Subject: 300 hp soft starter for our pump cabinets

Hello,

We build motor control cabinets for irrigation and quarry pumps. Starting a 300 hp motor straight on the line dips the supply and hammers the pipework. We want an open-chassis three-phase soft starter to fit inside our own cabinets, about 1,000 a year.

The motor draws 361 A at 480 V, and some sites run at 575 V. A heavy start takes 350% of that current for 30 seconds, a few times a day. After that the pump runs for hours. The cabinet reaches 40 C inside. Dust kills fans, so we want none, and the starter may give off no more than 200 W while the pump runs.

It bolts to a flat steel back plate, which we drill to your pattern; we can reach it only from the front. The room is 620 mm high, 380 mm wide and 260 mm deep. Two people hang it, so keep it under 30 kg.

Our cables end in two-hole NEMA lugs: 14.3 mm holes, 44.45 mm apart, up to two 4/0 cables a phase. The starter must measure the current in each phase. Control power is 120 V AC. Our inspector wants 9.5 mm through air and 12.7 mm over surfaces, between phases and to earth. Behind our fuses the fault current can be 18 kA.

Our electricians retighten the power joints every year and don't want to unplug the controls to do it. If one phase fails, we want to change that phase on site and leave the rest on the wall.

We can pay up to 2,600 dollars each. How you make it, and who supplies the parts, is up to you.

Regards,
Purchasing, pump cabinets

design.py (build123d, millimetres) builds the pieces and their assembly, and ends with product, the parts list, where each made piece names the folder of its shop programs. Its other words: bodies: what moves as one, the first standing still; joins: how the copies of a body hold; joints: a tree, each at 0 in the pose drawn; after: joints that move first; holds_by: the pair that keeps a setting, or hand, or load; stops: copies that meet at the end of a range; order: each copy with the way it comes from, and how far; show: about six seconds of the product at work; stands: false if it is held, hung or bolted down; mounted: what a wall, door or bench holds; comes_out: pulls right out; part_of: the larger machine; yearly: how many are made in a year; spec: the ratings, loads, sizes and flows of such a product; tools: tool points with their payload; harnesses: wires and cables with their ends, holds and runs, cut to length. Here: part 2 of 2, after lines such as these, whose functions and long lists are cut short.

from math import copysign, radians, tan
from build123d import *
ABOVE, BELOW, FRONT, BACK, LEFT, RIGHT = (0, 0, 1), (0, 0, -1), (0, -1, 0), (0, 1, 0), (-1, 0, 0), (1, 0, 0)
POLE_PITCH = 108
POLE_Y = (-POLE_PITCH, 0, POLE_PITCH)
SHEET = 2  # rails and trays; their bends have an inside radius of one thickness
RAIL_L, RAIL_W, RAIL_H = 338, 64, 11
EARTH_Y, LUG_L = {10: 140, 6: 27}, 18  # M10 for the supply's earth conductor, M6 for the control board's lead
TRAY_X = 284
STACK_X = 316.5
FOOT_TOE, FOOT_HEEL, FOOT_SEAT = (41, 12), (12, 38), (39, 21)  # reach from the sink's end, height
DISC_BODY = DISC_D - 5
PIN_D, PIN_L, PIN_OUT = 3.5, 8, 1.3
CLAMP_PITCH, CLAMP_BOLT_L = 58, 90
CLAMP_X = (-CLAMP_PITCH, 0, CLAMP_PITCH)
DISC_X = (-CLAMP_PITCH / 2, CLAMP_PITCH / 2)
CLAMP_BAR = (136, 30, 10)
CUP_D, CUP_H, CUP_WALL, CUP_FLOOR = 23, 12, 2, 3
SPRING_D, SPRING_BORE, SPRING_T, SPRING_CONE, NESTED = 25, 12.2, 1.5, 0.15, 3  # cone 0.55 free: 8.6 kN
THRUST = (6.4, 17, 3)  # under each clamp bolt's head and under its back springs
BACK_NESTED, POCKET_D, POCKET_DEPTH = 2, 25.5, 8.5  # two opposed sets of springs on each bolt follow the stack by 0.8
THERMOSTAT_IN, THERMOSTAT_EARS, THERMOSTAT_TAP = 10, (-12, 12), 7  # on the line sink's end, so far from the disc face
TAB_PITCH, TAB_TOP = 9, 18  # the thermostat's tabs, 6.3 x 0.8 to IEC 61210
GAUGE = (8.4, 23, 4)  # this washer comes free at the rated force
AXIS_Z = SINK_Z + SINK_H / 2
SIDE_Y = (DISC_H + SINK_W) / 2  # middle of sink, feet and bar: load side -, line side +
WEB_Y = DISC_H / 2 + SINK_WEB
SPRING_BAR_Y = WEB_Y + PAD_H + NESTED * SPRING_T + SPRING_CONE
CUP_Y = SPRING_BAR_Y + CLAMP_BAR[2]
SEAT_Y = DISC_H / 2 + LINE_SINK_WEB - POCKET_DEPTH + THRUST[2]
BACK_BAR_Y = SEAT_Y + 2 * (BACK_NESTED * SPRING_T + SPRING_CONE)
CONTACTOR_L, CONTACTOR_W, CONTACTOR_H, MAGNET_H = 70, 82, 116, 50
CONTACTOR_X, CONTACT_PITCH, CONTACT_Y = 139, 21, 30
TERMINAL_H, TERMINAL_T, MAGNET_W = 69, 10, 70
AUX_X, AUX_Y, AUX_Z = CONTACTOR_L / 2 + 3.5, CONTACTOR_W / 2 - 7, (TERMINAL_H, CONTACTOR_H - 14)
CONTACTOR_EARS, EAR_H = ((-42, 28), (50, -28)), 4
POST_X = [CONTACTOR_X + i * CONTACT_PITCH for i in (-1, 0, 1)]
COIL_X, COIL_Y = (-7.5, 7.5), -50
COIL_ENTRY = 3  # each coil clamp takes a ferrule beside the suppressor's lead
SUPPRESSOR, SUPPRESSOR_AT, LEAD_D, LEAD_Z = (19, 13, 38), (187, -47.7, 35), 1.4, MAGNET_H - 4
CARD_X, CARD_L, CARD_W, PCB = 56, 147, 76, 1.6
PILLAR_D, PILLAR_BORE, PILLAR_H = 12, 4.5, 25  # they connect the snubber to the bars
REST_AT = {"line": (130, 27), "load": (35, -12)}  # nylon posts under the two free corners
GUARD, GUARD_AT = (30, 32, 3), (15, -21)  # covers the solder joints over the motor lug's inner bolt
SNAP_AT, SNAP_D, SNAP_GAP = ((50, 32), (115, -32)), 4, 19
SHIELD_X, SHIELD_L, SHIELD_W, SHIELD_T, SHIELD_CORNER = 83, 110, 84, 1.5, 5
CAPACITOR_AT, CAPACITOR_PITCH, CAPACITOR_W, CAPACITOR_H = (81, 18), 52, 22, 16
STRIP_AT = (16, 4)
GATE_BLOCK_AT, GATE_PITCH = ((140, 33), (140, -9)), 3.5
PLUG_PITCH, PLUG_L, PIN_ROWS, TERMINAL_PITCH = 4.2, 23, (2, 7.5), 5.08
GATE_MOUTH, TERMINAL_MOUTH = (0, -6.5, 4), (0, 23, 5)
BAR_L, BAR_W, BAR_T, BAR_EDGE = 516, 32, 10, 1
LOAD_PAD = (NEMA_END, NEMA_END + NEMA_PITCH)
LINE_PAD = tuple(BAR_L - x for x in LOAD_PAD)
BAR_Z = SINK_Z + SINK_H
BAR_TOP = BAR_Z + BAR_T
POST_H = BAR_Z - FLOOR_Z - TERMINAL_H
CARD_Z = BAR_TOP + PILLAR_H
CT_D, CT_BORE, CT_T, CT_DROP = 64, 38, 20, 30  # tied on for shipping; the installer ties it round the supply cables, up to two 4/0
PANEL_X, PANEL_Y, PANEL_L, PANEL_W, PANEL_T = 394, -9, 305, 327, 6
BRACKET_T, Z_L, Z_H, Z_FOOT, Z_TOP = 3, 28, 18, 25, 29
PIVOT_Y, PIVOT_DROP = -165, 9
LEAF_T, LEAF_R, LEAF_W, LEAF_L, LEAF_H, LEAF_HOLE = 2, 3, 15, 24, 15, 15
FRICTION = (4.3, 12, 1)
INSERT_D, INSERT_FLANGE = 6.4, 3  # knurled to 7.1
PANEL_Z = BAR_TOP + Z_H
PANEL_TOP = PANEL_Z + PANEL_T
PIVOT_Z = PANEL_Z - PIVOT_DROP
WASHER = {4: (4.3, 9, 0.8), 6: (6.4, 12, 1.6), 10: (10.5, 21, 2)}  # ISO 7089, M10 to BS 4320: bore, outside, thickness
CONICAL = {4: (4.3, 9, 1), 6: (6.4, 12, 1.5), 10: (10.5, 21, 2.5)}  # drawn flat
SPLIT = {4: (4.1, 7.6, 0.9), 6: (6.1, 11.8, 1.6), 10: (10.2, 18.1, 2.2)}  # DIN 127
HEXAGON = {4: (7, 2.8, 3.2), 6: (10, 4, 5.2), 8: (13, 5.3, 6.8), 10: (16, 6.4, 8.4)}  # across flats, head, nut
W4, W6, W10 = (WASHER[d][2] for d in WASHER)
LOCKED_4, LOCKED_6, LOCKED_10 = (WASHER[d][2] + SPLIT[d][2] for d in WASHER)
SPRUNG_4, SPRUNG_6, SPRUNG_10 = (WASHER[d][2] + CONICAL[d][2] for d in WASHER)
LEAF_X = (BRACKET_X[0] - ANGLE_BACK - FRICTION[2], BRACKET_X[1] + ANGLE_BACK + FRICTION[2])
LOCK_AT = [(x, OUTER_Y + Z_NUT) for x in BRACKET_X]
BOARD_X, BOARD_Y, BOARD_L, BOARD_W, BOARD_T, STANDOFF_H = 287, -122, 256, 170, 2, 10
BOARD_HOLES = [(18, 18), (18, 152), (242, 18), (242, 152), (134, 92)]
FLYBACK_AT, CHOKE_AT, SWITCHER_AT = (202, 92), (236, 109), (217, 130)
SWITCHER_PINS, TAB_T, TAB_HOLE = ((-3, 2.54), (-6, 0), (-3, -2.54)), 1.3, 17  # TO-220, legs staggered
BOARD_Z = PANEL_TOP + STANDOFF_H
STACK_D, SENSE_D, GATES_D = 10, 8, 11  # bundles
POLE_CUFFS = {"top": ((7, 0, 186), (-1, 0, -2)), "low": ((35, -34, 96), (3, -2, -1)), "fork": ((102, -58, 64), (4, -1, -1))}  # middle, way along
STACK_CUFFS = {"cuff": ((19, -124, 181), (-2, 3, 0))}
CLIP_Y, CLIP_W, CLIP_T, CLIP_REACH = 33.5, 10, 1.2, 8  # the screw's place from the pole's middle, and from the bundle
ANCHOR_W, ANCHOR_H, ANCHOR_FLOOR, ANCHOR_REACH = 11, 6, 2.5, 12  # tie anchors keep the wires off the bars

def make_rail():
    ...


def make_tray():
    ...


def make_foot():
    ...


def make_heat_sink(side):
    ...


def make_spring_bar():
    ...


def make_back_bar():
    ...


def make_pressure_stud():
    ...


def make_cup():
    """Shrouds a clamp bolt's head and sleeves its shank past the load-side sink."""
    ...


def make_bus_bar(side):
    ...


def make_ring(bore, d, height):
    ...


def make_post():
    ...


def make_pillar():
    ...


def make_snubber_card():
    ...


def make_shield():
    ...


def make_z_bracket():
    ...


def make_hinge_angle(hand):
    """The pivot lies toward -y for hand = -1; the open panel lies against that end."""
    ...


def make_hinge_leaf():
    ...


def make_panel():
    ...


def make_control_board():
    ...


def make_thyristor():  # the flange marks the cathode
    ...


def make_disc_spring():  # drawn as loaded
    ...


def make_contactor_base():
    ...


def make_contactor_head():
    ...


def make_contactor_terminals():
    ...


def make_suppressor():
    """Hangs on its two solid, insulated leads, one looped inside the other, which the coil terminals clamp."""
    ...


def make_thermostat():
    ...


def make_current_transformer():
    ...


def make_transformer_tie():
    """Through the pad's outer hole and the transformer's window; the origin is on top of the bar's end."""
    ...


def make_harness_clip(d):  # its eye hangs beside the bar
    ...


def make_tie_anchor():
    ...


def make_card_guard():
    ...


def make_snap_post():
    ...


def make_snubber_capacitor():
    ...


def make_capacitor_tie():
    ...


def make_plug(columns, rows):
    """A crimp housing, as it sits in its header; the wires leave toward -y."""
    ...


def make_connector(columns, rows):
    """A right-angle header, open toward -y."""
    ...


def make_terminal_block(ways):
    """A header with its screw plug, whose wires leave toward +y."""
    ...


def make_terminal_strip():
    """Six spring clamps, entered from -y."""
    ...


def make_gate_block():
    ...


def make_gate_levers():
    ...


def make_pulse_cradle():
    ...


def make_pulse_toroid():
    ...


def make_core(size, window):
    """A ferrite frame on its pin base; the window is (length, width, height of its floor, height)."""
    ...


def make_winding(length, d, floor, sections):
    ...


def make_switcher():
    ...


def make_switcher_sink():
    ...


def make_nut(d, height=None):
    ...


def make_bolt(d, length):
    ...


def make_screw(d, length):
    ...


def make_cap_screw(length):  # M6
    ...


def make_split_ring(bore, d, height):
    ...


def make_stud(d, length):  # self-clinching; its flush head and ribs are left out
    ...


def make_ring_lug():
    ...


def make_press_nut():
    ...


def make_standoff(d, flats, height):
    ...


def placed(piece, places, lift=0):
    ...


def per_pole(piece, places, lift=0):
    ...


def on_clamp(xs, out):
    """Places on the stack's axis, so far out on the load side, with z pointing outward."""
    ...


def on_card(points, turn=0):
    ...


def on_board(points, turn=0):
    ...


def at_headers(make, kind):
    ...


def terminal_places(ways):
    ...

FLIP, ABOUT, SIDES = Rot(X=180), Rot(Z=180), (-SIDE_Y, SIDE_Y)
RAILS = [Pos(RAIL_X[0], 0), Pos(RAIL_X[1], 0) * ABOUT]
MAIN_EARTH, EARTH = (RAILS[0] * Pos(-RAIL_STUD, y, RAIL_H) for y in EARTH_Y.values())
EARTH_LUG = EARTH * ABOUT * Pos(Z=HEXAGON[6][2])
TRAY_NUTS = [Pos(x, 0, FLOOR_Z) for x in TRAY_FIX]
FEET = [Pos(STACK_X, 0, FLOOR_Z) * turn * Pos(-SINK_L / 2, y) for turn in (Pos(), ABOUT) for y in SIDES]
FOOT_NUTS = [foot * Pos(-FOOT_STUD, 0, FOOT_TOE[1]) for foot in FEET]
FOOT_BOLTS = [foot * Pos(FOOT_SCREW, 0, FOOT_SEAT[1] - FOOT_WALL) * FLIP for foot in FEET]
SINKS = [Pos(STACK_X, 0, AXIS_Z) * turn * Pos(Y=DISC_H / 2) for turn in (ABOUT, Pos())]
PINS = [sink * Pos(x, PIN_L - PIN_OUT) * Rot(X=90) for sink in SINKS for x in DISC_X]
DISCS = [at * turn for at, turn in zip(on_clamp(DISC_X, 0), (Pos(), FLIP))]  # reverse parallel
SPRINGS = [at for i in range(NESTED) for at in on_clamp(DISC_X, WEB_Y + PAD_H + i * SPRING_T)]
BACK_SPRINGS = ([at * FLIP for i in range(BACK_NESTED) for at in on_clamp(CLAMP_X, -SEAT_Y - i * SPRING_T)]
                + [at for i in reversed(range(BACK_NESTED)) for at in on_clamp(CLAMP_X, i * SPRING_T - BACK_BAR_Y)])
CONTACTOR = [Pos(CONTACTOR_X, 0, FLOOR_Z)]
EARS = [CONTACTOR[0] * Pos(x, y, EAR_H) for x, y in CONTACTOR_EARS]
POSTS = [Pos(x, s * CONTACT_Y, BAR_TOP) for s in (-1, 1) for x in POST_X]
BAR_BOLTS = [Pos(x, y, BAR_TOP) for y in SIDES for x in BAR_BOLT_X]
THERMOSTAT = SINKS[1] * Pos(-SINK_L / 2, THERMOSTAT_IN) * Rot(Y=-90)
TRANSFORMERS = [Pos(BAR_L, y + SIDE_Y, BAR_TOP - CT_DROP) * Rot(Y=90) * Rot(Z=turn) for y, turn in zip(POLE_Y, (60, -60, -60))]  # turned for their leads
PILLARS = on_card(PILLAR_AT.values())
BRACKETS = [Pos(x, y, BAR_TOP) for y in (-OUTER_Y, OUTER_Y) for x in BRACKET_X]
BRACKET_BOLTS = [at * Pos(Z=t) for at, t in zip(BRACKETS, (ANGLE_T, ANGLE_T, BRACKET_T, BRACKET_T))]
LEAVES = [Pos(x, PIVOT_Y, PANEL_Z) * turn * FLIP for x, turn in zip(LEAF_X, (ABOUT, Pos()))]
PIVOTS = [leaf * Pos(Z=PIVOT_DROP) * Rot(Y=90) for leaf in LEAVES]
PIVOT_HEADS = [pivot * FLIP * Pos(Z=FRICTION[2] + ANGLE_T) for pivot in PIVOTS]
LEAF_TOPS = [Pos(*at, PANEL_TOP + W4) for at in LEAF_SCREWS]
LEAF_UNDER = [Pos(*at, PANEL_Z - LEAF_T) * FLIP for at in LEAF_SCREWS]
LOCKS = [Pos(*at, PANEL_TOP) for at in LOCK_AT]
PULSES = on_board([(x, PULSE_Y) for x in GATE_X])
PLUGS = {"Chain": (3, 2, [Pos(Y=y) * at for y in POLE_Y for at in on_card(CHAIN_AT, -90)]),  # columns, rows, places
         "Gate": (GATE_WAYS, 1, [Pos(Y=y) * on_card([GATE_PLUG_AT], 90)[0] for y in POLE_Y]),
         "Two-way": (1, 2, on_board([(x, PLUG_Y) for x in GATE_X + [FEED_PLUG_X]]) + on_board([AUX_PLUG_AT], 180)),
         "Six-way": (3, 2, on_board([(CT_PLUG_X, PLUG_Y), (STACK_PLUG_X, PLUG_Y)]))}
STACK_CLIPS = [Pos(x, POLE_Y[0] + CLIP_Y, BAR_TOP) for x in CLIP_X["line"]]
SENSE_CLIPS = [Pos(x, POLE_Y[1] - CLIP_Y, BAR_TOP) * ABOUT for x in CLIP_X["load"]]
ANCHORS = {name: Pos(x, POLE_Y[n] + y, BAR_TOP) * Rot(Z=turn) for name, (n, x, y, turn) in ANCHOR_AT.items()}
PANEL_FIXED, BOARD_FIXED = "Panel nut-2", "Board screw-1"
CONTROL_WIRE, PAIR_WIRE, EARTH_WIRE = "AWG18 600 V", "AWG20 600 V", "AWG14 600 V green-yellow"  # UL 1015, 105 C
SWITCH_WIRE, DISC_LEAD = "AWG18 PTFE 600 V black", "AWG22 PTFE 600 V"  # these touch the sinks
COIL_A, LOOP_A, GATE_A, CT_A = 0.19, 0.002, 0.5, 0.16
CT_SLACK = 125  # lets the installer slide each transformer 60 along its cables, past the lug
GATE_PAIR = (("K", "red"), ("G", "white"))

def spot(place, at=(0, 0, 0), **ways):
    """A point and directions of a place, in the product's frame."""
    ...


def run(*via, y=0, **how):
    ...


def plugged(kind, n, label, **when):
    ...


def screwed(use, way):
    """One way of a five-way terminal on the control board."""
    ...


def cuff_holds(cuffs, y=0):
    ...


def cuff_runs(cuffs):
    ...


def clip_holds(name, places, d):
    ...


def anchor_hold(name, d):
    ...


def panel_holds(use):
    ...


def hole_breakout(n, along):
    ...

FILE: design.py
def pole_harness(n):
    """From the card's strip to the contactor's coil and auxiliary contact and to the thermostat."""
    y, copy = POLE_Y[n], f"-{n + 1}"
    pole = Pos(Y=y)
    contactor, switch = pole * CONTACTOR[0], pole * THERMOSTAT
    ends = {"strip": {"on": "Terminal strip" + copy, "by": "spring", "pitch": TERMINAL_PITCH,
                      **spot(pole * on_card([STRIP_AT], -90)[0], (0, -4.4, 7), out=(0, -2, 1), row=RIGHT)},
            "switch": {"on": "Thermostat" + copy, "by": "spade 6.3", "pitch": TAB_PITCH, **spot(switch, (0, 0, TAB_TOP), out=ABOVE, row=BACK)}}
    for name, x in zip(("A2", "A1"), COIL_X):
        ends[name] = {"on": "Contactor base" + copy, "by": "ferrule", **spot(contactor, (x - COIL_ENTRY, COIL_Y, LEAD_Z), out=FRONT)}
    for name, side in (("13", -1), ("14", 1)):
        ends["aux " + name] = {"on": "Contactor head" + copy, "by": "ferrule", **spot(contactor, (AUX_X, side * AUX_Y, AUX_Z[0]), out=(0, side, 0))}
    return {"name": f"Pole {n + 1}", "after": f"Card screw-{2 * n + 1}", "ends": ends,
            "holds": cuff_holds(POLE_CUFFS, y),
            "runs": [*cuff_runs(POLE_CUFFS), run("strip", 64, (42, 3, 197), (22, 1, 201), "top in", y=y),
                     run("top out", 105, (2, 1, 140), (12, -8, 108), "low in", y=y, cover="braid"),  # passes under the motor lug
                     run("low out", 68, (64, -47, 82), "fork in", y=y),
                     run("fork out", 28, (121, -63, 59), "A2", y=y), run("fork out", 43, (134, -63, 58), "A1", y=y),
                     run("fork out", 88, (142, -60, 56), (166, -56, 68), "aux 13", y=y),
                     run("fork out", (150, -61, 48), (171, -48, 50), (180, -30, 54), (179, 40, 54), (178, 47, 68), "aux 14", y=y, dressed=True),
                     run("fork out", (144, -61, 52), (162, -61, 62), (170, -54, 92), (190, -38, 122), (204, -10, 112), "switch", y=y, dressed=True)],
            "wires": [["N", "strip.6", "A2.1", f"{CONTROL_WIRE} white", COIL_A], ["COIL", "strip.5", "A1.1", f"{CONTROL_WIRE} red", COIL_A],
                      ["AUX_OUT", "strip.4", "aux 14.1", f"{CONTROL_WIRE} red", LOOP_A], ["AUX_IN", "strip.3", "aux 13.1", f"{CONTROL_WIRE} red", LOOP_A],
                      ["HOT_OUT", "strip.2", "switch.2", SWITCH_WIRE, LOOP_A], ["HOT_IN", "strip.1", "switch.1", SWITCH_WIRE, LOOP_A]]}


def disc_leads(n, k):
    """A thyristor's own leads rise between the sinks to the card."""
    y, channel = POLE_Y[n], 2 * n + k + 1
    way = ([(280, -2, 134), (226, -2, 138), (212, -4, 158), (212, -9, 179)], [(338, 2, 142), (226, 2, 144), (212, 4, 158), (212, 31, 168)])[k]
    return {"name": f"Thyristor leads {channel}", "after": f"Card screw-{2 * n + 1}",
            "ends": {"disc": {"on": f"Thyristor-{channel}", "by": "lead", "at": (STACK_X + DISC_X[k], y, AXIS_Z + DISC_BODY / 2), "out": ABOVE},
                     "card": {"on": f"Gate terminal-{2 * n + 2 - k}", "by": "spring", "pitch": GATE_PITCH,
                              **spot(Pos(Y=y) * on_card(GATE_BLOCK_AT, 90)[1 - k], GATE_MOUTH, out=FRONT, row=RIGHT)}},
            "runs": [run("disc", *way, "card", y=y, cover="twisted", dressed=True)],
            "wires": [[f"{net}{channel}", f"disc.{pin}", f"card.{pin}", f"{DISC_LEAD} {colour}", GATE_A] for pin, (net, colour) in enumerate(GATE_PAIR, 1)]}


def chain_wires(start, end, nets, coils):
    return [[net, f"{start}.{pin}", f"{end}.{pin}", f"{CONTROL_WIRE} red", round(coils * COIL_A, 2) if pin < 3 else LOOP_A] for pin, net in enumerate(nets.split(), 1)]


def pole_link(n):
    return {"name": f"Pole link {n + 1}", "after": "Chain plug-1",
            "ends": {"near": plugged("Chain", 2 * n, f"{n + 1}-J4"), "far": plugged("Chain", 2 * n + 3, f"{n + 2}-J5")},
            "runs": [run("near", 100, (14, 37, 181), (4, 54, 181), (14, 71, 181), "far", y=POLE_Y[n])],
            "wires": chain_wires("near", "far", "N COIL L1 L2 AUX_IN>AUX_OUT HOT_IN>HOT_OUT", 2 - n)}


def end_plug():
    """On the last card, it feeds the two loops that run back through the auxiliary contacts and the thermostats."""
    return {"name": "End plug", "after": "Chain plug-1", "ends": dict.fromkeys(("out", "back"), plugged("Chain", 4, "3-J4")),
            "runs": [run("out", 70, (26, 40, 182), (15, 36, 181), (24, 26, 180), "back", y=POLE_PITCH)],
            "wires": [[net, f"out.{pin}", f"back.{pin + 2}", f"{CONTROL_WIRE} red", LOOP_A] for pin, net in ((3, "L1>AUX_IN"), (4, "L2>HOT_IN"))]}


def stack_harness():
    """From the control board to the first card; it also carries the board's earth."""
    return {"name": "Stack", "after": "Harness clip-1",
            "ends": {"board": plugged("Six-way", 1, "J5", after="Six-way plug-2"), "card": plugged("Chain", 1, "1-J5", after="Chain plug-2"), "earth": screwed("power", 1),
                     "lug": {"on": "Earth bolt-1", "drawn": "Earth lug-1", "by": "ring M6", "after": "Earth lug-1", **spot(EARTH_LUG, (0, LUG_L, 2), out=BACK)}},
            "holds": {**cuff_holds(STACK_CUFFS), "anchor": anchor_hold("stack", 9), "drop": {"at": (104, -62, 150), "along": (8, 1, -1)},
                      **clip_holds("Harness clip", STACK_CLIPS, STACK_D), **hole_breakout(4, (0, -1, 3)), **panel_holds("stack"), **panel_holds("earth")},
            "runs": [run("card", 25, "cuff in"), *cuff_runs(STACK_CUFFS),
                     run("cuff out", 68, (16, -104, 173), (26, -82, 164), "anchor", 61, "drop", 115, "clip 1", 89, "clip 2", 85, "clip 3",
                         178, (420, -64, 152), (428, -90, 156), (445, -116, 157), (470, -118, 157), (492, -126, 157), "hole 4", cover="braid"),
                     run("hole 4", 26, "stack", 62, (506, -167, 182), (522, -162, 187), "board"),
                     run("drop", (86, -62, 146), (84, -63, 60), (80, -35, 25), (70, -10, 19), "lug", dressed=True),
                     run("hole 4", 50, (498, -124, 179), "earth 1", 121, "earth 2", 82, (478, 72, 180), "earth")],
            "wires": chain_wires("board", "card", "FEED_N>N BYPASS>COIL FEED_L>L1 FEED_L>L2 CLOSED>AUX_OUT COOL>HOT_OUT", 3)
            + [["GND>PE", "earth.1", "lug.1", EARTH_WIRE]]}


def gate_harness():
    """Six twisted pairs: they cross the hinge in one loop, and run on under the panel to its two middle holes."""
    ends = {f"card {n + 1}": plugged("Gate", n, f"{n + 1}-J1", after="Gate plug-1") for n in range(3)}
    ends |= {f"channel {i + 1}": plugged("Two-way", i, f"J{i + 7}", after="Two-way plug-1") for i in range(6)}
    tails = [(52, (340, -150, 180), (348, -154, 187)), (58, (360, -150, 179), (374, -150, 184)), (82, (364, -147, 178), (401, -149, 184)),
             (52, (418, -153, 179), (430, -154, 185)), (72, (434, -154, 178), (459, -152, 185)), (94, (442, -148, 178), (485, -150, 184))]
    trunk = [("card 3", 60, (234, 110, 168), "far", 109, "branch", 82, "loop", 105, (216, -138, 162), (228, -152, 161), (243, -142, 161), "gate 1"),
             ("card 2", 60, (234, 2, 168), "branch"), ("card 1", 33, "loop"),
             ("gate 2", 63, (344, -72, 163), "gate 3", 38, "hole 2"), ("gate 2", 67, "gate 4", 69, (410, -76, 163), "gate 5", 38, "hole 3")]
    return {"name": "Gates", "after": PANEL_FIXED, "ends": ends,
            "holds": {"far": anchor_hold("gate far", 6), "branch": anchor_hold("gate branch", 9), "loop": anchor_hold("gate loop", GATES_D),
                      **panel_holds("gate"), **hole_breakout(2, (0, -1, 1)), **hole_breakout(3, (0, -1, 1))},
            "runs": [*[run(*via, cover="twisted") for via in trunk],
                     run("gate 1", (278, -96, 162), (283, -68, 162), (296, -55, 162), "gate 2", cover="twisted", dressed=True),  # round a bar bolt
                     *[run(f"hole {2 + i // 3}", *tail, f"channel {i + 1}", cover="twisted") for i, tail in enumerate(tails)]],
            "wires": [[f"{net}{i + 1}", f"channel {i + 1}.{pin}", f"card {i // 2 + 1}.{3 * (i % 2) + pin}", f"{PAIR_WIRE} {colour}", GATE_A]
                      for i in range(6) for pin, (net, colour) in enumerate(GATE_PAIR, 1)]}


def sense_harness():
    """The current transformers' own leads: they keep off the line pads, and share a braid from the first clip."""
    ends = {f"CT{n + 1}": {"on": f"Current transformer-{n + 1}", "by": "lead", **spot(place, (CT_D / 2, 0, CT_T / 2), out=RIGHT)} for n, place in enumerate(TRANSFORMERS)}
    leads = [("CT1", CT_SLACK, (527, -42, 98), (527, -30, 145), "near", 87, "clip 2"), ("CT2", CT_SLACK, (527, -18, 98), (527, -22, 145), "near"),
             ("CT3", CT_SLACK, (527, 90, 98), (527, 85, 145), "far", 111, (440, 66, 160), "cross", 72, (428, -26, 156), "clip 2")]
    return {"name": "Current sense", "after": "Sense clip-1", "ends": ends | {"board": plugged("Six-way", 0, "J13", after="Six-way plug-1")},
            "holds": {"near": anchor_hold("sense near", 6), "far": anchor_hold("sense far", 5), "cross": anchor_hold("sense cross", 5),
                      "hinge": anchor_hold("sense hinge", SENSE_D), **clip_holds("Sense clip", SENSE_CLIPS, SENSE_D), **panel_holds("sense")},
            "runs": [*[run(*via, cover="twisted") for via in leads],
                     run("clip 2", 117, "clip 1", 66, (255, -50, 153), "hinge", 145, (244, -98, 157), (261, -108, 149), (274, -119, 159), (272, -135, 171), "sense", cover="braid"),
                     run("sense", 42, (320, -153, 185), "board")],
            "wires": [[net, f"CT{n}.{pin}", f"board.{2 * n - 2 + pin}", f"{PAIR_WIRE} {colour}", CT_A]
                      for n in (1, 2, 3) for pin, (net, colour) in enumerate(((f"CT{n}", "white"), ("MID", "black")), 1)]}


def board_links():
    """The coils' supply passes under the board; a jumper takes the inputs' common to neutral."""
    return [{"name": "Coil feed", "after": PANEL_FIXED, "holds": panel_holds("feed"),
             "ends": {"supply": plugged("Two-way", 7, "J2", after="Two-way plug-8"), "feed": plugged("Two-way", 6, "J6", after="Two-way plug-7")},
             "runs": [run("supply", 75, (514, 77, 185), (510, 55, 178), "feed 2", 147, "feed 1", 56, (523, -138, 178), (533, -148, 184), "feed", cover="twisted")],
             "wires": [[net, f"supply.{pin}", f"feed.{pin}", f"{CONTROL_WIRE} {colour}", round(3 * COIL_A, 2)]
                       for pin, (net, colour) in enumerate((("N>FEED_N", "white"), ("AUX_L>FEED_L", "red")), 1)]},
            {"name": "Input common", "after": BOARD_FIXED, "ends": {"common": screwed("input", 1), "neutral": screwed("power", 2)},
             "runs": [run("common", 105, (426, 82, 192), (482, 82, 194), "neutral")], "wires": [["COMMON>N", "common.1", "neutral.2", f"{CONTROL_WIRE} white", 0.012]]}]


def harnesses():
    poles = [harness for n in range(3) for harness in (pole_harness(n), disc_leads(n, 0), disc_leads(n, 1))]
    return [*poles, pole_link(0), pole_link(1), end_plug(), stack_harness(), sense_harness(), gate_harness(), *board_links()]


if __name__ == "__main__":
    washer_4, washer_6, nut_4, nut_6 = make_ring(*WASHER[4]), make_ring(*WASHER[6]), make_nut(4, 5), make_nut(6)
    split_6, washer_10 = make_split_ring(*SPLIT[6]), make_ring(*WASHER[10])
    assembly = Compound(children=[
        *placed(make_rail(), RAILS),  # Rail
        *per_pole(make_stud(6, 15), TRAY_NUTS, -2 * SHEET),  # Rail stud
        *placed(make_bolt(10, 30), [MAIN_EARTH * FLIP], SHEET),  # Main earth bolt
        *[MAIN_EARTH * Pos(Z=z) * make_nut(10) for z in (0, HEXAGON[10][2] + LOCKED_10)],  # Main earth nut
        *placed(washer_10, [MAIN_EARTH], HEXAGON[10][2]),  # Main earth washer
        *placed(make_split_ring(*SPLIT[10]), [MAIN_EARTH], HEXAGON[10][2] + W10),  # Main earth lock washer
        *placed(make_bolt(6, 20), [EARTH * FLIP], SHEET),  # Earth bolt
        *[EARTH * Pos(Z=z) * nut_6 for z in (0, HEXAGON[6][2] + LOCKED_6)],  # Earth nut
        *placed(make_ring_lug(), [EARTH_LUG]),  # Earth lug
        *placed(split_6, [EARTH], HEXAGON[6][2] + W6),  # Earth lock washer
        *per_pole(make_tray(), [Pos(TRAY_X, 0, RAIL_H)]),  # Tray
        *per_pole(make_ring(6.4, 18, W6), TRAY_NUTS[1:]),  # Slot washer
        *per_pole(washer_6, TRAY_NUTS[:1]),  # Tray washer
        *per_pole(split_6, TRAY_NUTS, W6),  # Tray lock washer
        *per_pole(nut_6, TRAY_NUTS, LOCKED_6),  # Tray nut
        *per_pole(make_stud(6, 25), FOOT_NUTS, -FOOT_TOE[1] - SHEET),  # Foot stud
        *per_pole(make_foot(), FEET),  # Foot
        *per_pole(washer_6, FOOT_NUTS + FOOT_BOLTS),  # Foot washer
        *per_pole(split_6, FOOT_NUTS + FOOT_BOLTS, W6),  # Foot lock washer
        *per_pole(nut_6, FOOT_NUTS, LOCKED_6),  # Foot nut
        *per_pole(make_bolt(6, 16), FOOT_BOLTS, LOCKED_6),  # Foot bolt
        *per_pole(make_heat_sink("load"), SINKS[:1]),  # Heat sink
        *per_pole(make_heat_sink("line"), SINKS[1:]),  # Line heat sink
        *per_pole(make_split_ring(2, PIN_D, PIN_L), PINS),  # Roll pin
        *per_pole(make_thyristor(), DISCS),  # Thyristor
        *per_pole(make_pressure_stud(), on_clamp(DISC_X, WEB_Y)),  # Pressure stud
        *per_pole(make_disc_spring(), SPRINGS),  # Disc spring
        *per_pole(make_spring_bar(), on_clamp([0], SPRING_BAR_Y)),  # Clamp bar
        *per_pole(make_ring(*GAUGE), on_clamp(DISC_X, CUP_Y)),  # Gauge washer
        *per_pole(make_nut(8), on_clamp(DISC_X, CUP_Y), GAUGE[2]),  # Gauge nut
        *per_pole(make_cup(), on_clamp(CLAMP_X, CUP_Y)),  # Insulating cup
        *per_pole(make_ring(*THRUST), on_clamp(CLAMP_X, CUP_Y), CUP_FLOOR),  # Clamp washer
        *per_pole(make_bolt(6, CLAMP_BOLT_L), on_clamp(CLAMP_X, CUP_Y), CUP_FLOOR + THRUST[2]),  # Clamp bolt
        *per_pole(make_ring(*THRUST), on_clamp(CLAMP_X, -SEAT_Y)),  # Seat washer
        *per_pole(make_disc_spring(), BACK_SPRINGS),  # Back disc spring
        *per_pole(make_back_bar(), on_clamp([0], -BACK_BAR_Y - CLAMP_BAR[2])),  # Back bar
        *per_pole(make_stud(4, 15), EARS, -EAR_H - SHEET),  # Contactor stud
        *per_pole(make_contactor_base(), CONTACTOR),  # Contactor base
        *per_pole(make_contactor_head(), CONTACTOR),  # Contactor head
        *per_pole(make_contactor_terminals(), CONTACTOR),  # Contactor terminals
        *per_pole(washer_4, EARS),  # Contactor washer
        *per_pole(nut_4, EARS, W4),  # Contactor nut
        *per_pole(make_suppressor(), [Pos(SUPPRESSOR_AT)]),  # Coil suppressor
        *per_pole(make_screw(3, 6), [CONTACTOR[0] * Pos(x, COIL_Y + 5, LEAD_Z) for x in COIL_X], LEAD_D / 2 + 6),  # Coil screw
        *per_pole(make_post(), POSTS, -BAR_T - POST_H),  # Contactor post
        *per_pole(washer_6, POSTS),  # Post washer
        *per_pole(make_ring(*CONICAL[6]), POSTS, W6),  # Post lock washer
        *per_pole(make_cap_screw(80), POSTS, SPRUNG_6),  # Post screw
        *per_pole(make_bus_bar("line"), [Pos(0, SIDE_Y, BAR_Z)]),  # Line bar
        *per_pole(make_bus_bar("load"), [Pos(0, -SIDE_Y, BAR_Z)]),  # Load bar
        *per_pole(washer_10, BAR_BOLTS),  # Bar washer
        *per_pole(make_ring(*CONICAL[10]), BAR_BOLTS, W10),  # Bar lock washer
        *per_pole(make_bolt(10, 30), BAR_BOLTS, SPRUNG_10),  # Bar bolt
        *per_pole(make_thermostat(), [THERMOSTAT]),  # Thermostat
        *per_pole(make_screw(3, 6), [THERMOSTAT * Pos(x, 0, 1) for x in THERMOSTAT_EARS]),  # Thermostat screw
        *placed(make_current_transformer(), TRANSFORMERS),  # Current transformer
        *per_pole(make_transformer_tie(), [Pos(BAR_L, SIDE_Y, BAR_TOP)]),  # Transformer tie
        *per_pole(make_pillar(), PILLARS, -PCB - PILLAR_H),  # Card pillar
        *per_pole(make_standoff(4, 7, PILLAR_H), on_card(REST_AT.values()), -PCB - PILLAR_H),  # Card rest
        *per_pole(make_snubber_card(), [Pos(CARD_X, 0, CARD_Z)]),  # Snubber card
        *per_pole(make_card_guard(), on_card([GUARD_AT]), -PCB),  # Card guard
        *per_pole(washer_4, PILLARS),  # Card washer
        *per_pole(make_split_ring(*SPLIT[4]), PILLARS, W4),  # Card lock washer
        *per_pole(make_screw(4, 35), PILLARS, LOCKED_4),  # Card screw
        *per_pole(make_snubber_capacitor(), on_card([CAPACITOR_AT])),  # Snubber capacitor
        *per_pole(make_capacitor_tie(), on_card([CAPACITOR_AT])),  # Capacitor tie
        *at_headers(make_connector, "Chain"),  # Chain connector
        *at_headers(make_connector, "Gate"),  # Gate connector
        *per_pole(make_terminal_strip(), on_card([STRIP_AT], -90)),  # Terminal strip
        *per_pole(make_gate_block(), on_card(GATE_BLOCK_AT, 90)),  # Gate terminal
        *per_pole(make_gate_levers(), on_card(GATE_BLOCK_AT, 90)),  # Gate terminal tabs
        *per_pole(make_snap_post(), on_card(SNAP_AT)),  # Snap post
        *per_pole(make_shield(), on_card([(SHIELD_X, 0)]), SNAP_GAP),  # Card shield
        BRACKETS[0] * make_hinge_angle(-1),  # Left angle-1
        BRACKETS[1] * ABOUT * make_hinge_angle(1),  # Right angle-1
        *placed(make_z_bracket(), BRACKETS[2:]),  # Z bracket
        *placed(washer_6, BRACKET_BOLTS),  # Bracket washer
        *placed(split_6, BRACKET_BOLTS, W6),  # Bracket lock washer
        *placed(make_bolt(6, 14), BRACKET_BOLTS, LOCKED_6),  # Bracket bolt
        *placed(make_press_nut(), [at * FLIP for at in LOCKS], PANEL_T + BRACKET_T),  # Press nut
        *placed(make_hinge_leaf(), LEAVES),  # Pivot bracket
        *placed(washer_4, PIVOT_HEADS),  # Pivot washer
        *placed(make_ring(*CONICAL[4]), PIVOT_HEADS, W4),  # Pivot spring washer
        *placed(make_screw(4, 16), PIVOT_HEADS, SPRUNG_4),  # Pivot screw
        *placed(make_ring(*FRICTION), PIVOTS, -FRICTION[2]),  # Friction washer
        *placed(nut_4, PIVOTS, LEAF_T),  # Pivot nut
        Pos(PANEL_X, PANEL_Y, PANEL_Z) * make_panel(),  # Panel-1
        *placed(washer_4, LEAF_TOPS, -W4),  # Panel washer
        LEAF_UNDER[0] * make_screw(4, 20),  # Long panel screw-1
        LEAF_TOPS[1] * make_screw(4, 16),  # Panel screw-1
        *placed(nut_4, [LEAF_TOPS[0], LEAF_UNDER[1]]),  # Panel nut
        *placed(make_screw(5, 12), LOCKS),  # Lock screw
        *placed(make_standoff(3, 5.5, STANDOFF_H), on_board(BOARD_HOLES), -BOARD_T - STANDOFF_H),  # Standoff
        Pos(BOARD_X, BOARD_Y, BOARD_Z) * make_control_board(),  # Control board-1
        *placed(make_screw(3, 6), on_board(BOARD_HOLES)),  # Board screw
        *at_headers(make_connector, "Two-way"),  # Two-way connector
        *at_headers(make_connector, "Six-way"),  # Six-way connector
        *placed(make_terminal_block(3), terminal_places(3)),  # Three-way terminal
        *placed(make_terminal_block(5), terminal_places(5)),  # Five-way terminal
        *placed(make_terminal_block(7), terminal_places(7)),  # Seven-way terminal
        *placed(make_terminal_block(9), terminal_places(9)),  # Nine-way terminal
        *placed(make_pulse_cradle(), PULSES),  # Pulse transformer
        *placed(make_pulse_toroid(), PULSES),  # Pulse toroid
        *placed(make_core((29, 29, 20), (17, 22, 4, 20)), on_board([FLYBACK_AT])),  # Supply transformer
        *placed(make_winding(17, 21, 4, 1), on_board([FLYBACK_AT])),  # Supply winding
        *placed(make_core((28, 7, 28), (21, 7, 4, 20)), on_board([CHOKE_AT])),  # Choke
        *placed(make_winding(21, 19, 4, 4), on_board([CHOKE_AT])),  # Choke winding
        *placed(make_switcher(), on_board([SWITCHER_AT])),  # Switcher
        *placed(make_switcher_sink(), on_board([SWITCHER_AT])),  # Switcher sink
        *placed(Pos(-TAB_T, 0, TAB_HOLE) * Rot(Y=-90) * make_screw(3, 6), on_board([SWITCHER_AT])),  # Switcher screw
        *at_headers(make_plug, "Chain"),  # Chain plug
        *at_headers(make_plug, "Gate"),  # Gate plug
        *at_headers(make_plug, "Two-way"),  # Two-way plug
        *at_headers(make_plug, "Six-way"),  # Six-way plug
        *placed(make_harness_clip(STACK_D), STACK_CLIPS),  # Harness clip
        *placed(make_harness_clip(SENSE_D), SENSE_CLIPS),  # Sense clip
        *placed(washer_4, STACK_CLIPS + SENSE_CLIPS, 2 * CLIP_T),  # Clip washer
        *placed(make_screw(4, 12), STACK_CLIPS + SENSE_CLIPS, 2 * CLIP_T + W4),  # Clip screw
        *placed(make_tie_anchor(), ANCHORS.values()),  # Tie anchor
        *placed(make_screw(4, 12), ANCHORS.values(), ANCHOR_FLOOR),  # Anchor screw
    ])


def made(folder, material, finish):
    return {"folder": folder, "material": material, "finish": finish}


def unit(name, material, finish, grams, **more):
    return {"bought": name, "material": material, "finish": finish, "grams": grams, **more}


def thread(male, d, pitch, start, end):
    return {"male": male, "d": d, "pitch": pitch, "from": start, "to": end}


GALVANISED, GRP, RED, GREEN, WHITE = "galvanised steel DX51D", "pultruded GRP", "#b5483f plastic", "#5cb56b plastic", "#ece8df plastic"
CONDUCTOR = "aluminium 6101-T6"  # sinks and bars are plated, and their joints and the discs are set with joint compound
# Three paths in parallel carry 2.6 times the current of one: 416 A, which is 115 % of the rating
BYPASS = "contactor 3-pole, 70 wide, 600 V 160 A thermal a path, terminals M6 at 21, coil 120 V AC with two-wire clamps, auxiliary contact"
SPRING = "conical spring washer 25 x 12.2 x 1.5, free 2.05, loaded to 2860 N"
PULSE, FLYBACK, CHOKE = "gate pulse transformer 2:1, 4 kV", "flyback transformer E30, 12 V 25 W", "common-mode choke 2 x 10 mH 1 A"
GATE_TERMINAL = "PCB spring terminal 2-way, pitch 3.5"
STANDARD = {"STUD M6x15": ["Rail stud"], "STUD M6x25": ["Foot stud"], "STUD M4x15": ["Contactor stud"],
            "ISO7089 M4": ["Contactor washer", "Card washer", "Pivot washer", "Panel washer", "Clip washer"],
            "ISO7089 M6": ["Tray washer", "Foot washer", "Bracket washer", "Post washer"],
            "ISO4032 M6": ["Tray nut", "Foot nut", "Earth nut"], "ISO4032 M8": ["Gauge nut"], "ISO4032 M10": ["Main earth nut"],
            "ISO10511 M4": ["Contactor nut", "Panel nut", "Pivot nut"],
            "ISO4017 M6x14": ["Bracket bolt"], "ISO4017 M6x16": ["Foot bolt"], "ISO4017 M6x20": ["Earth bolt"], "ISO4017 M10x30": ["Bar bolt", "Main earth bolt"],
            "ISO7045 M3x6": ["Coil screw", "Thermostat screw", "Board screw", "Switcher screw"], "ISO7045 M4x16": ["Pivot screw", "Panel screw"],
            "ISO7045 M4x12": ["Clip screw", "Anchor screw"], "ISO7045 M4x20": ["Long panel screw"], "ISO7045 M4x35": ["Card screw"], "ISO7045 M5x12": ["Lock screw"],
            "ISO4762 M6x80": ["Post screw"]}
LOCK_WASHERS = {"Card": 4, "Earth": 6, "Tray": 6, "Foot": 6, "Bracket": 6, "Main earth": 10}
SPLIT_GRAMS = {4: 0.2, 6: 0.9, 10: 2.6}

PIECES = {
    "Rail": made("rail", GALVANISED, "zinc steel"),
    "Tray": made("tray", GALVANISED, "zinc steel"),
    "Foot": made("foot", "PA6-GF30 V0", "#ddd6bd plastic"),
    "Heat sink": made("heat_sink", CONDUCTOR, "nickel"),
    "Line heat sink": made("line_heat_sink", CONDUCTOR, "nickel"),
    "Pressure stud": made("pressure_stud", "steel C45", "zinc steel"),
    "Clamp bar": made("clamp_bar", "alloy steel 42CrMo4", "zinc steel"),
    "Back bar": made("back_bar", "steel C45", "zinc steel"),
    "Insulating cup": made("insulating_cup", "PPS-GF40", "black plastic"),
    "Contactor post": made("contactor_post", "copper ETP", "tin"),
    "Line bar": made("line_bar", CONDUCTOR, "tin"),
    "Load bar": made("load_bar", CONDUCTOR, "tin"),
    "Card pillar": made("card_pillar", "aluminium 6061-T6", "aluminium"),
    "Snubber card": made("snubber_card", "FR4", "green plastic"),
    "Card shield": made("card_shield", "PC V0", "clear"),
    "Left angle": made("left_angle", GRP, RED),
    "Right angle": made("right_angle", GRP, RED),
    "Z bracket": made("z_bracket", "SMC", RED),
    "Pivot bracket": made("pivot_bracket", "steel C45", "zinc steel"),
    "Panel": made("panel", "PC V0", "clear"),
    "Control board": made("control_board", "FR4", "green plastic"),
    **{name: {"bought": size} for size, names in STANDARD.items() for name in names},
    "Earth lug": unit("crimp ring lug M6, 2.5 mm2", "copper", "tin", 2),
    "Friction washer": unit("fibre friction washer, 4.3 x 12 x 1", "vulcanised fibre", RED, 0.1),
    "Slot washer": unit("large washer ISO7093 M6, 18 x 1.6", "zinc steel", "zinc steel", 2.8),
    "Gauge washer": unit("hardened thick washer M8, DIN 6340, 23 x 4", "zinc steel", "zinc steel", 11),
    **{f"{place} lock washer": unit(f"spring lock washer M{d}, DIN 127 B, " + " x ".join(map(str, SPLIT[d])), "zinc steel", "zinc steel", SPLIT_GRAMS[d])
       for place, d in LOCK_WASHERS.items()},
    "Bar lock washer": unit("heavy conical spring washer M10, 10.5 x 21 x 2.5, free 3.15", "spring steel", "zinc steel", 5),
    "Post lock washer": unit("heavy conical spring washer M6, 6.4 x 12 x 1.5, free 1.9", "spring steel", "zinc steel", 0.9),
    **{name: unit("plain washer M10, BS 4320 A, 10.5 x 21 x 2", "zinc steel", "zinc steel", 4) for name in ("Bar washer", "Main earth washer")},
    **{name: unit("hardened thick washer M6, DIN 6340, 17 x 3", "zinc steel", "zinc steel", 4.6) for name in ("Clamp washer", "Seat washer")},
    "Clamp bolt": unit(f"hexagon bolt M6 x {CLAMP_BOLT_L}, full thread, class 10.9, zinc flake", "alloy steel 42CrMo4", "zinc steel", 20, threads=[
        thread(True, 6, 1, (0, 0, 0), (0, 0, -CLAMP_BOLT_L))]),
    "Pivot spring washer": unit("conical spring washer M4, DIN 6796, 4.3 x 9 x 1, free 1.3", "spring steel", "zinc steel", 0.4),
    "Press nut": unit("knurled press-in insert M5 x 6, flanged, for thermosets", "brass", "brass", 1.2, threads=[
        thread(False, 5, 0.8, (0, 0, -BRACKET_T), (0, 0, INSERT_FLANGE))]),
    "Roll pin": unit("slotted spring pin ISO 8752 3.5 x 8", "spring steel", "blackened steel", 0.4, flexible=True),
    **{name: unit(SPRING, "spring steel 51CrV4", "blackened steel", 4.4) for name in ("Disc spring", "Back disc spring")},
    "Thyristor": unit("disc thyristor 30 pole, 48 x 14, 1800 V 640 A, 6 to 12 kN, pairs matched in height, gate and cathode leads 250 long", "copper and ceramic", "white", 110),
    "Contactor base": unit(BYPASS, "PA6-GF30 V0", "#3d3f45 plastic", 700, threads=[
        thread(False, 3, 0.5, (x, COIL_Y + 5, MAGNET_H + 2), (x, COIL_Y + 5, LEAD_Z)) for x in COIL_X]),
    "Contactor head": unit(BYPASS, "PA6-GF30 V0", "light grey plastic", 480),
    "Contactor terminals": unit(BYPASS, "brass", "brass", 150, threads=[
        thread(False, 6, 1, (x - CONTACTOR_X, y, TERMINAL_H), (x - CONTACTOR_X, y, TERMINAL_H - TERMINAL_T)) for x in POST_X for y in (-CONTACT_Y, CONTACT_Y)]),
    "Coil suppressor": unit("RC coil suppressor 250 V with solid insulated leads", "PBT", WHITE, 12),
    "Thermostat": unit("bimetal disc thermostat, 70 C, opens when hot, cap insulated for 600 V, tabs 6.3", "phenolic", "black plastic", 6),
    "Current transformer": unit("ring current transformer 2640:1, 600 V, window 38, twisted leads 800 long", "PC V0 with iron and copper", "black plastic", 150),
    "Transformer tie": unit("cable tie 4.8 x 200, nylon, 220 N", "pa66", "black plastic", 1.5, flexible=True),
    "Capacitor tie": unit("cable tie 2.5 x 100, nylon, 80 N, black", "pa66", "black plastic", 0.3, flexible=True),
    **{name: unit(f"nylon P-clip {d} mm, 10 wide, M4, black", "pa6", "black plastic", 0.8, flexible=True) for name, d in (("Harness clip", STACK_D), ("Sense clip", SENSE_D))},
    "Tie anchor": unit("screw-down cable tie anchor 21 x 11 x 6, M4, heat-stabilised", "pa66", "black plastic", 1),
    "Card guard": unit("self-adhesive insulating pad 30 x 32 x 3, 10 kV", "silicone", "grey rubber", 3),
    "Card rest": unit("nylon standoff M4 x 25 + 8", "pa66", WHITE, 1.2, threads=[thread(True, 4, 0.7, (0, 0, 0), (0, 0, -8))]),
    "Snap post": unit("snap-in board support 19 long, for holes of 4", "pa66", WHITE, 0.6, flexible=True),
    "Standoff": unit("nickel-plated board standoff M3 x 10 + 6", "brass", "nickel", 2.2, threads=[
        thread(True, 3, 0.5, (0, 0, -0.75), (0, 0, -6)), thread(False, 3, 0.5, (0, 0, STANDOFF_H), (0, 0, STANDOFF_H - 6))]),
    "Snubber capacitor": unit("axial film capacitor 0.47 uF 1600 V", "PP", "#e6bd12 plastic", 18),
    **{f"{kind} connector": unit(f"Mini-Fit right-angle header {rows} x {columns}, pitch 4.2, 600 V", "pa66", WHITE, columns * rows / 2)
       for kind, (columns, rows, places) in PLUGS.items()},
    **{f"{kind} plug": unit(f"Mini-Fit crimp housing {rows} x {columns} with latch, pitch 4.2, 600 V", "pa66", WHITE, columns * rows / 4)
       for kind, (columns, rows, places) in PLUGS.items()},
    "Terminal strip": unit("PCB spring terminal 6-way, pitch 5.08", "pa66", "#8f8d86 plastic", 6),
    "Gate terminal": unit(GATE_TERMINAL, "pa66", "#3f8f5c plastic", 1.5),
    "Gate terminal tabs": unit(GATE_TERMINAL, "pa66", "orange plastic", 0.1),
    **{f"{word}-way terminal": unit(f"plug-in terminal block {ways}-way, pitch 5.08", "pa66", GREEN, 2 * ways)
       for word, ways in (("Three", 3), ("Five", 5), ("Seven", 7), ("Nine", 9))},
    "Pulse transformer": unit(PULSE, "PBT", WHITE, 2),
    "Pulse toroid": unit(PULSE, "ferrite and copper", "#d98a2b paint", 5),
    "Supply transformer": unit(FLYBACK, "ferrite", "#9a8434 plastic", 35),
    "Supply winding": unit(FLYBACK, "copper", "copper", 15),
    "Choke": unit(CHOKE, "ferrite", "black plastic", 12),
    "Choke winding": unit(CHOKE, "copper", "copper", 14),
    "Switcher": unit("off-line switcher TOP204YAI, TO-220, 700 V", "epoxy and copper", "black plastic", 2),
    "Switcher sink": unit("finned board heat sink for TO-220, 20 K/W", "aluminium", "black paint", 8, threads=[
        thread(False, 3, 0.5, (0, 0, TAB_HOLE), (3, 0, TAB_HOLE))]),
}
CARD_PARTS = {"Snubber capacitor": 1, "Chain connector": 2, "Gate connector": 1, "Terminal strip": 1, "Gate terminal": 2}
BOARD_PARTS = {"Two-way connector": 8, "Six-way connector": 2, "Three-way terminal": 1, "Five-way terminal": 2, "Seven-way terminal": 1,
               "Nine-way terminal": 1, "Pulse transformer": 6, "Supply transformer": 1, "Choke": 1, "Switcher": 1}
WINDINGS, COOLER = {"Pulse toroid": 6, "Supply winding": 1, "Choke winding": 1}, {"Switcher sink": 1, "Switcher screw": 1}


def copies(counts, n=0):
    """The names of the n-th set of so many copies of each piece."""
    return [f"{name}-{n * count + i + 1}" for name, count in counts.items() for i in range(count)]


def put(counts, way=ABOVE, travel=40, n=0):
    """A step for each piece, with all its copies of set n."""
    return [{"put": copies({name: count}, n), "from": way, "travel": travel} for name, count in counts.items()]


def together(counts, n=0):
    return [{"put": copies(counts, n), "from": ABOVE, "travel": 40}]


def tied(counts, n=0):
    return [{"put": copies(counts, n), "in_place": "tied"}]


def group(name, steps, way=ABOVE, travel=60):
    return [{"group": name, "steps": steps}, {"put": ["@" + name], "from": way, "travel": travel}]


def pole_order(n):
    sinks = [put({name: 1}, n=n) + put({"Roll pin": 2}, way, 10, 2 * n + k) for k, (name, way) in enumerate((("Heat sink", BACK), ("Line heat sink", FRONT)))]
    back_springs = [step for k in range(2 * BACK_NESTED) for step in put({"Back disc spring": 3}, BACK, n=2 * BACK_NESTED * n + k)]
    springs = [step for k in range(NESTED) for step in put({"Disc spring": 2}, FRONT, n=NESTED * n + k)]
    # The gauge nuts are run down while a press holds the springs at their rated force, and locked with varnish
    clamp = put({"Pressure stud": 2}, n=n) + springs + put({"Clamp bar": 1, "Gauge washer": 2, "Gauge nut": 2}, FRONT, n=n)
    stack = (sinks[1] + put({"Thyristor": 2}, FRONT, n=n) + group(f"load sink {n + 1}", sinks[0], FRONT) + group(f"clamp {n + 1}", clamp, FRONT)
             + put({"Seat washer": 3}, BACK, n=n) + back_springs + put({"Back bar": 1}, BACK, n=n)
             + put({"Insulating cup": 3, "Clamp washer": 3, "Clamp bolt": 3}, FRONT, 105, n) + put({"Thermostat": 1, "Thermostat screw": 2}, LEFT, n=n)
             + put({"Foot": 4}, BELOW, n=n) + put({"Foot washer": 4, "Foot lock washer": 4}, BELOW, n=2 * n + 1) + put({"Foot bolt": 4}, BELOW, n=n))
    card = (put({"Snubber card": 1}, n=n) + together({**CARD_PARTS, "Gate terminal tabs": 2}, n) + put({"Snap post": 2}, n=n) + tied({"Capacitor tie": 1}, n)
            + put({"Card guard": 1}, BELOW, n=n))
    return group(f"pole {n + 1}", put({"Tray": 1, "Foot stud": 4, "Contactor stud": 2}, BELOW, n=n) + group(f"stack {n + 1}", stack)
                 + put({"Foot washer": 4, "Foot lock washer": 4}, n=2 * n) + put({"Foot nut": 4}, n=n)
                 + together({"Contactor base": 1, "Contactor head": 1, "Contactor terminals": 1}, n)
                 + put({"Contactor washer": 2, "Contactor nut": 2}, n=n) + put({"Coil suppressor": 1}, FRONT, n=n)
                 + put({"Coil screw": 2, "Contactor post": 6, "Line bar": 1, "Load bar": 1}, n=n)
                 + put({"Bar washer": 6, "Bar lock washer": 6, "Bar bolt": 6, "Post washer": 6, "Post lock washer": 6, "Post screw": 6}, travel=100, n=n)
                 + put({"Card rest": 2, "Card pillar": 2}, n=n)
                 + group(f"card {n + 1}", card) + put({"Card washer": 2, "Card lock washer": 2, "Card screw": 2, "Card shield": 1}, n=n), travel=220)


def order():
    steps = put({"Rail": 2, "Rail stud": 6, "Earth bolt": 1}, BELOW) + put({"Earth nut": 1})
    steps += put({"Main earth bolt": 1}, BELOW) + put({"Main earth nut": 1, "Main earth washer": 1, "Main earth lock washer": 1}) + put({"Main earth nut": 1}, n=1)
    for n in range(3):
        steps += pole_order(n) + put({"Tray washer": 1, "Slot washer": 1, "Tray lock washer": 2, "Tray nut": 2}, travel=20, n=n)
    steps += put({"Tie anchor": len(ANCHORS), "Anchor screw": len(ANCHORS)}) + put({"Current transformer": 3}, RIGHT) + tied({"Transformer tie": 3})
    steps += put({"Harness clip": 3, "Sense clip": 2, "Clip washer": 5, "Clip screw": 5}) + put({"Chain plug": 6}, LEFT, 15)
    steps += put({"Earth lug": 1, "Earth lock washer": 1}) + put({"Earth nut": 1}, n=1)
    steps += group("panel rests", put({"Z bracket": 2, "Press nut": 2}, BELOW, 5))
    for n, (name, outer, inner) in enumerate((("Left angle", LEFT, RIGHT), ("Right angle", RIGHT, LEFT))):
        steps += group(f"pivot {n + 1}", put({name: 1}) + put({"Friction washer": 1, "Pivot bracket": 1}, outer, n=n)
                       + put({"Pivot washer": 1, "Pivot spring washer": 1, "Pivot screw": 1}, inner, n=n) + put({"Pivot nut": 1}, outer, n=n))
    board = put({"Control board": 1}) + together({**BOARD_PARTS, **WINDINGS, "Switcher": 0})
    board += group("switcher", put({"Switcher sink": 1, "Switcher": 1, "Switcher screw": 1}, LEFT))
    return (steps + put({"Bracket washer": 4, "Bracket lock washer": 4, "Bracket bolt": 4, "Panel": 1, "Panel washer": 2, "Panel screw": 1})
            + put({"Long panel screw": 1}, BELOW, 25) + put({"Panel nut": 1}) + put({"Panel nut": 1}, BELOW, 20, 1)
            + put({"Lock screw": 2, "Standoff": len(BOARD_HOLES)}) + group("control", board) + put({"Board screw": len(BOARD_HOLES)})
            + put({"Gate plug": 3}, RIGHT, 15) + put({"Two-way plug": 7, "Six-way plug": 2}, FRONT, 15) + put({"Two-way plug": 1}, BACK, 15, 7))


def joins():
    found = [[part, "Control board-1", "solder"] for part in copies({**BOARD_PARTS, "Switcher sink": 1})]
    found += [[f"{kind} plug-{n + 1}", f"{kind} connector-{n + 1}", "snap"] for kind in PLUGS for n in range(len(PLUGS[kind][2]))]
    found += [[f"Press nut-{n}", f"Z bracket-{n}", "press"] for n in (1, 2)]
    found += [[f"Rail stud-{n + 1}", f"Rail-{n % 2 + 1}", "press"] for n in range(6)]  # these and the trays' studs are clinched
    found += [[pin, f"{sink}-{n + 1}", "press"] for n in range(3) for k, sink in enumerate(("Heat sink", "Line heat sink")) for pin in copies({"Roll pin": 2}, 2 * n + k)]
    for counts, host, how, sets in (({"Gauge nut": 1}, "Pressure stud", "glue", 6), ({"Card guard": 1}, "Snubber card", "glue", 3),
                                    ({"Foot stud": 4, "Contactor stud": 2}, "Tray", "press", 3),
                                    (CARD_PARTS, "Snubber card", "solder", 3), ({"Snap post": 2}, "Snubber card", "snap", 3),
                                    ({"Snap post": 2}, "Card shield", "snap", 3), ({"Line bar": 1, "Current transformer": 1}, "Transformer tie", "tie", 3),
                                    ({"Snubber capacitor": 1, "Snubber card": 1}, "Capacitor tie", "tie", 3)):
        found += [[part, f"{host}-{n + 1}", how] for n in range(sets) for part in copies(counts, n)]
    return found


UNSCREWED = {"lock 1": 2880, "lock 2": 2880}  # eight turns free the screws, which are then lifted out of the panel
product = {
    "name": "Open-chassis soft starter with bypass, 361 A",
    "yearly": 1000,
    "pieces": PIECES,
    "bodies": {"frame": ["Rail-1"], "screw 1": ["Lock screw-1"], "screw 2": ["Lock screw-2"],
               "panel": copies({"Panel": 1, "Pivot bracket": 2, "Pivot screw": 2, "Pivot nut": 2, "Panel washer": 2, "Panel screw": 1, "Long panel screw": 1, "Panel nut": 2,
                                "Standoff": len(BOARD_HOLES), "Board screw": len(BOARD_HOLES), "Control board": 1, **BOARD_PARTS,
                                **WINDINGS, **COOLER, "Two-way plug": 8, "Six-way plug": 2})},
    "joins": joins(),
    "joints": [*[{"name": f"lock {n + 1}", "type": "screw", "on": "frame", "moves": f"screw {n + 1}", "at": (*at, PANEL_TOP), "axis": ABOVE,
                  "pitch": 0.8, "range": (0, UNSCREWED["lock 1"]), "comes_out": True} for n, at in enumerate(LOCK_AT)],
               {"name": "swing", "type": "hinge", "on": "frame", "moves": "panel", "at": (LEAF_X[0], PIVOT_Y, PIVOT_Z), "axis": RIGHT,
                "range": (0, 90), "after": UNSCREWED, "holds_by": ["Friction washer-1", "Pivot bracket-1"]}],  # both pivots hold and stop alike
    "stops": [{"joint": "swing", "at": 0, "between": ["Panel-1", "Z bracket-1"]}, {"joint": "swing", "at": 90, "between": ["Panel-1", "Left angle-1"]}],
    "harnesses": harnesses(),
    "order": order(),
    "show": [{"light": True, "seconds": 1.5}, {"move": UNSCREWED, "seconds": 1}, {"move": {"swing": 70}, "seconds": 1.5},
             {"move": {"swing": 0}, "seconds": 1.5}, {"move": dict.fromkeys(UNSCREWED, 0), "seconds": 0.5}],
    "stands": False,
    "mounted": ["Rail-1", "Rail-2"],
    "part_of": "motor control cabinet",
    "spec": {"volts": 575, "amps": 361, "hz": 60, "ka": 18, "watts_lost": 150, "cooling": "AN", "ip": "IP00", "grams": 25400, "size": [547, 343, 236],
             # The lugs lie under the bars, on M12 x 40 bolts: heads on top at the line end, nuts on top under the cards
             "mates": [[f"{name}-{n + 1}", "NEMA pad 2", (sum(pad) / 2, y + side, BAR_Z), BELOW]
                       for name, pad, side in (("Load bar", LOAD_PAD, -SIDE_Y), ("Line bar", LINE_PAD, SIDE_Y)) for n, y in enumerate(POLE_Y)],
             "swap": {"pull": ABOVE, "grip": "Rail-1", "release": "cabinet bolts", "live": False, "tools": True}},
}
